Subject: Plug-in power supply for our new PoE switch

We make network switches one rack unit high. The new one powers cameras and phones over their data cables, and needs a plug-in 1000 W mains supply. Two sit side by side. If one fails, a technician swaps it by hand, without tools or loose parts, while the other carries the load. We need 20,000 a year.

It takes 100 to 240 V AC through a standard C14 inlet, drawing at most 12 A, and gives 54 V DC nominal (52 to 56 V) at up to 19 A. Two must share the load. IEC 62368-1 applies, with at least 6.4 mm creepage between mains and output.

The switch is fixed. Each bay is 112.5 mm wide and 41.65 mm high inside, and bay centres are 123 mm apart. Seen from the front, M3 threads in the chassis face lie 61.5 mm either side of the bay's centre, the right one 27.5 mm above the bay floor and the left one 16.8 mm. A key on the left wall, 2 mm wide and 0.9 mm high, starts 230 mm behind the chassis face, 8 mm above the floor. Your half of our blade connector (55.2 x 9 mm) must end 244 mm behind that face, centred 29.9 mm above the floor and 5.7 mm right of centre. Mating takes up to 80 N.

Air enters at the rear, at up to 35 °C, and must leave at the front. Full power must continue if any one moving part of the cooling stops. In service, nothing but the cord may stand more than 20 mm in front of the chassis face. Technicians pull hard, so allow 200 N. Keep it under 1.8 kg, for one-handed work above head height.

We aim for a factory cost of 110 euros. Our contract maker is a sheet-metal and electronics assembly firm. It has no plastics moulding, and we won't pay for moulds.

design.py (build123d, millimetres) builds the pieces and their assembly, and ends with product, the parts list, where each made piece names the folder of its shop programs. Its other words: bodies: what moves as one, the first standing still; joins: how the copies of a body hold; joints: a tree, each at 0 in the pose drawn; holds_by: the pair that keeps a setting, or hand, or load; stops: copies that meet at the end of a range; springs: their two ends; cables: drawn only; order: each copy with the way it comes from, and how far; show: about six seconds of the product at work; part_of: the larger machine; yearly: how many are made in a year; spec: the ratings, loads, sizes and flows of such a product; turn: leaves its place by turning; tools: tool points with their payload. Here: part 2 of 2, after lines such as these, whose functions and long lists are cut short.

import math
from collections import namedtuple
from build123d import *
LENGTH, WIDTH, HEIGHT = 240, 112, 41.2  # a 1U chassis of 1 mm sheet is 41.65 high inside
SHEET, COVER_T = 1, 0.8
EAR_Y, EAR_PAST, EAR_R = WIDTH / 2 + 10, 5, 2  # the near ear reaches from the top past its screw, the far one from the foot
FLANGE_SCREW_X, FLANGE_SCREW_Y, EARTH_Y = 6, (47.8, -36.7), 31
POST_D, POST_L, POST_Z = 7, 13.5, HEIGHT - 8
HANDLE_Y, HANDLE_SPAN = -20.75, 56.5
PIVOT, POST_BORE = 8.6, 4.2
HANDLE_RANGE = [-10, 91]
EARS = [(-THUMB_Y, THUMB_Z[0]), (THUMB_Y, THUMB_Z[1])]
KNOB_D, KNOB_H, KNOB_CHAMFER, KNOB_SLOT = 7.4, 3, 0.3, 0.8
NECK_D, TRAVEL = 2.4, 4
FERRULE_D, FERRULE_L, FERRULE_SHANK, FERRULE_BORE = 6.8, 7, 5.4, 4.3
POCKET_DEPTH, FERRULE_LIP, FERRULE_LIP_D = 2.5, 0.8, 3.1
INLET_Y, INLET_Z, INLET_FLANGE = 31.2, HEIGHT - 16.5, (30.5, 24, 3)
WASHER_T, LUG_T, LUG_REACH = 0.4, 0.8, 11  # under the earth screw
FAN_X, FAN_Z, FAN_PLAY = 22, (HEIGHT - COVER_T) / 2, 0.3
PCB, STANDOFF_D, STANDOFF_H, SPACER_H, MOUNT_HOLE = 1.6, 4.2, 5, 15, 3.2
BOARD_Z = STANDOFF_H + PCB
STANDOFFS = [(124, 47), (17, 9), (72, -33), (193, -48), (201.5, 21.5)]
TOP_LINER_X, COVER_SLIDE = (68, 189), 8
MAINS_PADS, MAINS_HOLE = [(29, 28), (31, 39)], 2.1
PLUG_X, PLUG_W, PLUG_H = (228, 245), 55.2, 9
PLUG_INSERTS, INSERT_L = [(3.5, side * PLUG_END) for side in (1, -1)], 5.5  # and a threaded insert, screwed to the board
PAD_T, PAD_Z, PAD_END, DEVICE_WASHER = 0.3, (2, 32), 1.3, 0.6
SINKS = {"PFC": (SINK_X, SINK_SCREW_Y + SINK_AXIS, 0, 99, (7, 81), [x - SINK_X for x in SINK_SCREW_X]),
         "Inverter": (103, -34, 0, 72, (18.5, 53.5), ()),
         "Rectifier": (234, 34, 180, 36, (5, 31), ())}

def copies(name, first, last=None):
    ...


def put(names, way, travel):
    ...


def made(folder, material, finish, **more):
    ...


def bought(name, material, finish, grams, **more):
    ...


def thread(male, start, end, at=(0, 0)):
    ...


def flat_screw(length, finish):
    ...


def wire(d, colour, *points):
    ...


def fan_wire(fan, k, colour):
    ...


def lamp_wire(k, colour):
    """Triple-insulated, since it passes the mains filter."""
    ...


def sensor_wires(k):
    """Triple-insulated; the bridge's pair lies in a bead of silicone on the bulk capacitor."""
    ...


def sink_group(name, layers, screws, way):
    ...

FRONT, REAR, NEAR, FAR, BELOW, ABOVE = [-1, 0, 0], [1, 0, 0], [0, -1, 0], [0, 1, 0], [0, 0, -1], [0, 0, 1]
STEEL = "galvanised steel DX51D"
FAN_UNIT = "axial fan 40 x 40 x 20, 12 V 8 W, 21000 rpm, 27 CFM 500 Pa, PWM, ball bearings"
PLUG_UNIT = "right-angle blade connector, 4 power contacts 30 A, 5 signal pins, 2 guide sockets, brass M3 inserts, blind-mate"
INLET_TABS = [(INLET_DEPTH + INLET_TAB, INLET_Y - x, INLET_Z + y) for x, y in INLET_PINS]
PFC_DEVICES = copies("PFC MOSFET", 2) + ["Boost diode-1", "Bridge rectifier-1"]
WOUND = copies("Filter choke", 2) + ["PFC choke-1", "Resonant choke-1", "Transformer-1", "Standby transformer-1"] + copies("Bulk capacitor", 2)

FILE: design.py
RISERS = ["Stack header-1"] + copies("Bus bar", 2)
LUG_Z = HEIGHT - SHEET - WASHER_T - 2

product = {
    "name": "1000 W hot-swap AC-DC power supply for a 1U network switch",
    "yearly": 20000,
    "part_of": "network switch",
    "pieces": {
        "Base": made("base", STEEL, "zinc steel"),
        "Cover": made("cover", STEEL, "zinc steel"),
        "Front panel": made("front_panel", STEEL, "zinc steel"),

        "Fan bracket": made("fan_bracket", STEEL, "zinc steel"),
        "Handle post": made("handle_post", "brass C360", "nickel"),
        "Handle": made("handle", "steel C45", "blackened steel"),
        "Thumbscrew": made("thumbscrew", "bolt steel 23MnB4", "nickel"),
        "Ferrule": made("ferrule", "brass C260", "nickel", set=True),
        "Spring": made("spring", "spring steel", "steel"),
        "PFC heat sink": made("pfc_sink", "aluminium 6063-T6", "aluminium"),
        "Inverter heat sink": made("inverter_sink", "aluminium 6063-T6", "aluminium"),
        "Rectifier heat sink": made("rectifier_sink", "aluminium 6063-T6", "aluminium"),
        # The pads are ceramic-filled silicone on glass cloth
        **{f"{name} thermal pad": made(f"{name.lower()}_pad", "silicone", "grey rubber") for name in SINKS},
        "Bus bar": made("bus_bar", "copper", "tin"),
        "Main board": made("main_board", "FR4", "green plastic"),
        "Control card": made("control_card", "FR4", "green plastic"),
        "Output board": made("output_board", "FR4", "green plastic"),
        "Liner": made("liner", "PC V0", "black plastic"),
        "Top liner": made("top_liner", "PC V0", "black plastic"),
        "Air guide": made("air_guide", "PC V0", "black plastic"),
        "Rating label": made("rating_label", "PET", "white plastic"),
        "Side label": made("side_label", "PET", "white plastic"),
        "Case screw": flat_screw(4, "nickel"),
        "Cover screw": flat_screw(6, "nickel"),
        "Earth screw": flat_screw(6, "zinc steel"),
        # The thread lock is a dry nylon patch, which leaves the polycarbonate liners alone
        **{name + " screw, thread lock": {"bought": "ISO7045 M3x6"} for name in ("Post", "Board", "Sink", "Spacer", "Connector")},
        "Device screw, thread lock": bought("pan head screw M3 x 12, cross recess, with captive conical spring washer", "steel", "zinc steel", 1.1, threads=[thread(True, -DEVICE_WASHER, -12)]),
        "Fan screw, thread lock": {"bought": "ISO4762 M3x45"},
        "Flat washer": {"bought": "ISO7089 M3"},
        "Sink washer": {"bought": "ISO7089 M4"},
        "Retaining washer": bought("split retaining washer for M3 captive screws, 2.5 x 4 x 0.4", "PA6", "white plastic", 0.01, flexible=True),
        "Lead sleeve": bought("insulating sleeve, bore 7, wall 0.5, lying flat, 600 V 105 C VW-1, reinforced insulation", "PVC", "black plastic", 2),
        "Temperature sensor": bought("NTC thermistor 10k, B 3977, in an M3 ring lug, 1500 V, triple-insulated leads", "copper, tinned", "tin", 0.6),
        "Earth nut": {"bought": "ISO4032 M3"},
        "Standoff": {"bought": "STANDOFF M3x5"},
        "Status LED": {"bought": "LED 3", "finish": "green plastic"},
        "Toothed washer": bought("toothed lock washer DIN 6797 M3", "spring steel", "zinc steel", 0.05),
        "Earth lug": bought("crimp ring terminal M3, 1.5-2.5 mm2", "copper, tinned", "tin", 0.6),
        "Handle pin": bought("slotted spring pin ISO 8752 1.5 x 8, heavy duty, 1.58 kN", "spring steel", "steel", 0.07, flexible=True),
        "Spacer": bought("hexagon standoff M3 x 15, female-female, 5.5 across flats, brass", "brass", "brass", 2.6, threads=[thread(False, 0, SPACER_H)]),
        "Mains inlet": bought("IEC appliance inlet C14, 15 A 250 V, snap-in, 1 mm panel", "PA6-GF30 V0", "black plastic", 11),
        "Fan frame": bought(FAN_UNIT, "PBT-GF30 V0", "black plastic", 29),
        "Fan rotor": bought(FAN_UNIT, "PBT-GF30 V0", "dark grey plastic", 18),
        "Output connector": bought(PLUG_UNIT, "PBT-GF30 V0", "black plastic", 9, threads=[thread(False, 0, INSERT_L, at) for at in PLUG_INSERTS]),
        "Output contacts": bought(PLUG_UNIT, "copper alloy, gold-plated", "gold", 4),
        "Card header": bought("pin header 2x7, 2.54 mm pitch, angled", "brass in PBT", "black plastic", 1.2),
        "Stack header": bought("stacking pin header 1x4, 2.54 mm pitch, 17.2 mm", "brass in PBT", "black plastic", 0.6),
        "PFC MOSFET": bought("MOSFET 600 V 70 mOhm, TO-3PF fully insulated, loss 6 W", "epoxy on copper", "black plastic", 6),
        "Inverter MOSFET": bought("fast-diode MOSFET 600 V 190 mOhm, TO-3PF fully insulated, loss 2 W", "epoxy on copper", "black plastic", 6),
        "Boost diode": bought("SiC Schottky diode 650 V 20 A, TO-3PF fully insulated, loss 4 W", "epoxy on copper", "black plastic", 6),
        "Output diode": bought("dual Schottky diode 200 V 60 A, TO-247, loss 7 W", "epoxy on copper", "black plastic", 6),
        "Bridge rectifier": bought("bridge rectifier GBJ 600 V 25 A, loss 19 W", "epoxy on copper", "black plastic", 7),
        "Filter choke": bought("common-mode choke 2 x 2 mH 14 A, ring core", "copper on ferrite", "copper", 24),
        "PFC choke": bought("boost choke 250 uH 14 A, powder ring core", "copper on iron powder", "copper", 85),
        "Resonant choke": bought("resonant choke 50 uH 5 A, PQ20", "copper in ferrite", "dark grey plastic", 22),
        "Transformer": bought("ferrite LLC transformer PQ40, 100 kHz, 29 : 4 + 4 turns, 250 uH, 1000 VA, loss 9 W, reinforced insulation", "copper in ferrite", "dark grey plastic", 140),
        "Standby transformer": bought("ferrite flyback transformer EFD20, 80 : 11 : 7 turns, 5 VA, triple-insulated secondary, core taped", "copper in ferrite", "yellow plastic", 12),
        "Bulk capacitor": bought("electrolytic capacitor 270 uF 450 V 105 C, 30 x 30, snap-in", "aluminium", "#5a3a32 plastic", 32),
    },
    "bodies": {"case": ["Base-1"], "handle": ["Handle-1", *copies("Handle pin", 2)],
               "near screw": ["Thumbscrew-1", "Retaining washer-1"], "far screw": ["Thumbscrew-2", "Retaining washer-2"],
               "front rotor": ["Fan rotor-1"], "rear rotor": ["Fan rotor-2"]},
    "joins": [
        *[[name, "Base-1", "press"] for name in copies("Standoff", len(STANDOFFS))],
        *[[f"Ferrule-{k}", "Front panel-1", "stake"] for k in (1, 2)],
        *[[f"Retaining washer-{k}", f"Thumbscrew-{k}", "snap"] for k in (1, 2)],
        *[[f"Handle pin-{k}", "Handle-1", "press"] for k in (1, 2)],
        ["Mains inlet-1", "Front panel-1", "snap"], ["Status LED-1", "Front panel-1", "glue"],
        ["Liner-1", "Base-1", "glue"], ["Top liner-1", "Cover-1", "glue"], ["Lead sleeve-1", "Liner-1", "glue"],
        *[[name, "PFC heat sink-1", "glue"] for name in ["Air guide-1"] + copies("Sink washer", 2)], ["Air guide-1", "Inverter heat sink-1", "glue"],
        ["Rating label-1", "Cover-1", "glue"], ["Side label-1", "Base-1", "glue"],
        *[[name, "Main board-1", "solder"] for name in PFC_DEVICES + copies("Inverter MOSFET", 4) + copies("Output diode", 2) + WOUND + RISERS + ["Card header-1"]],
        *[[name, "Main board-1", "glue"] for name in WOUND],  # beads of silicone
        *[[name, "Output board-1", "solder"] for name in RISERS + ["Output contacts-1"]],
        ["Card header-1", "Control card-1", "solder"]],
    "joints": [
        {"name": "handle", "type": "hinge", "on": "case", "moves": "handle", "at": [-PIVOT, HANDLE_Y, POST_Z], "axis": FAR,
         "range": HANDLE_RANGE, "holds_by": ["Handle pin-1", "Handle post-1"]},
        # A thumbscrew spins freely; the host's thread draws it in 0.5 a turn and holds it against its spring
        *[{"name": name, "type": "turn-slide", "on": "case", "moves": name, "at": [0, y, z], "axis": REAR, "range": {"slide": [0, TRAVEL], "turn": [0, 3600]}}
          for name, (y, z) in zip(("near screw", "far screw"), EARS)],
        *[{"name": name, "type": "hinge", "on": "case", "moves": name, "at": [FAN_X, HANDLE_Y, FAN_Z], "axis": REAR} for name in ("front rotor", "rear rotor")]],
    "stops": [
        *[{"joint": "handle", "at": angle, "between": ["Handle-1", "Handle post-1"]} for angle in HANDLE_RANGE],
        *[{"joint": name + ".slide", "at": end, "between": [f"{piece}-{k}", f"Ferrule-{k}"]}
          for k, name in ((1, "near screw"), (2, "far screw")) for end, piece in ((0, "Retaining washer"), (TRAVEL, "Thumbscrew"))]],
    "springs": [{"copy": f"Spring-{k + 1}", "from": ["case", [POCKET_DEPTH - FERRULE_L, *EARS[k]]], "to": [name, [-FERRULE_L - TRAVEL, *EARS[k]]]}
                for k, name in enumerate(("near screw", "far screw"))],

    "cables": [
        # Live and neutral have slack, to be plugged on while the front is lifted out
        # All three wires end in sleeved flag receptacles, and earth is green-yellow
        wire(2.8, "brown", (INLET_TABS[0], REAR), ((31, 39, 29), ABOVE), ((39, 37, 35), REAR), ((44, 31, 29), BELOW), ((34, 27.5, 19), FRONT), ((*MAINS_PADS[0], BOARD_Z), BELOW)),
        wire(2.8, "blue", (INLET_TABS[1], REAR), ((31, 27, 29), ABOVE), ((33, 33, 37), FAR), ((29, 48, 30), BELOW), ((30, 44, 18), (0, -1, -1)), ((*MAINS_PADS[1], BOARD_Z), BELOW)),
        wire(2.8, "green", (INLET_TABS[2], REAR), ((27, INLET_Y - 3, LUG_Z - 2), (-1, -1, 1)), ((13, 16, LUG_Z - 2), (-1, -0.5, 0)),
             ((FLANGE_SCREW_X, EARTH_Y - LUG_REACH, LUG_Z), FAR)),
        *[fan_wire(fan, k, colour) for fan in (0, 1) for k, colour in enumerate(("black", "red", "yellow", "blue"))],
        *[lamp_wire(k, colour) for k, colour in enumerate(("black", "red"))],
        *sensor_wires(0), *sensor_wires(1)],
    "order": [
        sink_group("PFC", [PFC_DEVICES, "Temperature sensor-1"], (1, 4), FAR),
        sink_group("Inverter", [copies("Inverter MOSFET", 4)], (5, 8), FAR),
        sink_group("Rectifier", [copies("Output diode", 2), "Temperature sensor-2"], (9, 10), NEAR),
        {"group": "card", "steps": [{"put": ["Control card-1"]}, put("Card header-1", FAR, 10)]},
        {"group": "output", "steps": [
            {"put": ["Output board-1"]}, put("Output connector-1, Output contacts-1", ABOVE, 10), put(copies("Spacer", 2), ABOVE, 15),
            put(copies("Spacer screw, thread lock", 2) + copies("Connector screw, thread lock", 2), BELOW, 10)]},
        # The three boards are soldered together in a fixture and tested before they go into the case
        {"group": "power board", "steps": [
            {"put": ["Main board-1"]}, *[put(f"@{name}", ABOVE, 40) for name in SINKS], put(copies("Sink screw, thread lock", 6), BELOW, 10),
            put(WOUND + RISERS, ABOVE, 45), put("@card", ABOVE, 40), put("@output", ABOVE, 25), put(["Air guide-1"] + copies("Sink washer", 2), ABOVE, 40)]},
        {"group": "grip", "steps": [{"put": ["Handle-1"]}, put(copies("Handle post", 2), ABOVE, 10), put("Handle pin-1", FAR, 10), put("Handle pin-2", NEAR, 10)]},
        {"group": "front", "steps": [
            {"put": ["Front panel-1"]}, put(copies("Ferrule", 2), FRONT, 10), put(copies("Spring", 2), FRONT, 15), put(copies("Thumbscrew", 2), FRONT, 20),
            put(copies("Retaining washer", 2), REAR, 10),
            put("Earth screw-1", ABOVE, 10), put("Toothed washer-1", BELOW, 8), put("Earth lug-1", BELOW, 8), put("Earth nut-1", BELOW, 8),
            put("Fan bracket-1", REAR, 15), put(copies("Case screw", 14, 15), FRONT, 8), put("@grip", FRONT, 10), put(copies("Post screw, thread lock", 2), REAR, 25),
            *[put(f"Fan frame-{k}, Fan rotor-{k}", REAR, 25) for k in (1, 2)], put(copies("Flat washer", 4), REAR, 5), put(copies("Fan screw, thread lock", 4), REAR, 50),
            put("Mains inlet-1", FRONT, 30), put("Status LED-1", REAR, 12)]},
        {"group": "lid", "steps": [{"put": ["Cover-1"]}, put("Top liner-1", BELOW, 45)]},
        {"put": ["Base-1"]}, put(copies("Standoff", len(STANDOFFS)), BELOW, 8), put("Liner-1", ABOVE, 45),
        put("@power board", ABOVE, 45), put(copies("Board screw, thread lock", len(STANDOFFS)), ABOVE, 45),
        put("@front", ABOVE, 45), put(copies("Case screw", 3), BELOW, 8), put("Lead sleeve-1", ABOVE, 25),
        {"put": ["@lid"], "path": [[COVER_SLIDE, 0, 0], [0, 0, 45]]},
        put(copies("Case screw", 4, 5) + copies("Cover screw", 4), ABOVE, 8), put(copies("Case screw", 6, 8), NEAR, 8),
        put(copies("Case screw", 9, 11), FAR, 8), put(copies("Case screw", 12, 13), REAR, 8),
        put("Rating label-1", ABOVE, 5), put("Side label-1", NEAR, 5)],
    "show": [
        {"move": {"handle": 90}, "seconds": 1},
        {"move": {f"{name} screw.{part}": value for name in ("near", "far") for part, value in (("slide", TRAVEL), ("turn", 360 * TRAVEL / 0.5))}, "seconds": 2},
        {"move": {"handle": 0}, "seconds": 1},
        {"light": True, "seconds": 0.5},
        {"move": {"front rotor": 2160, "rear rotor": 2160}, "seconds": 2, "steady": True}],
    "spec": {
        "volts": 230, "watts": 1000, "size": [PLUG_X[1] + FERRULE_L + TRAVEL + KNOB_H, 2 * EAR_Y, HEIGHT], "grams": 1600,
        "mates": [["Mains inlet-1", "C14"], ["Fan frame-1", "fan 40"], ["Fan bracket-1", "fan 40 seat"]],
        # Both thumbscrews must be undone to release it
        "swap": {"pull": FRONT, "grip": "Handle-1", "release": "near screw", "tools": False, "undo": copies("Thumbscrew", 2)},
        "air": {"in": REAR, "watts": 136, "rise": 20},
        "amps": {name: 19 for name in copies("Bus bar", 2)},
        "loads": [{"on": "Handle-1", "newtons": 200, "way": FRONT}, {"on": "Output connector-1", "newtons": 80, "way": FRONT}]},
}
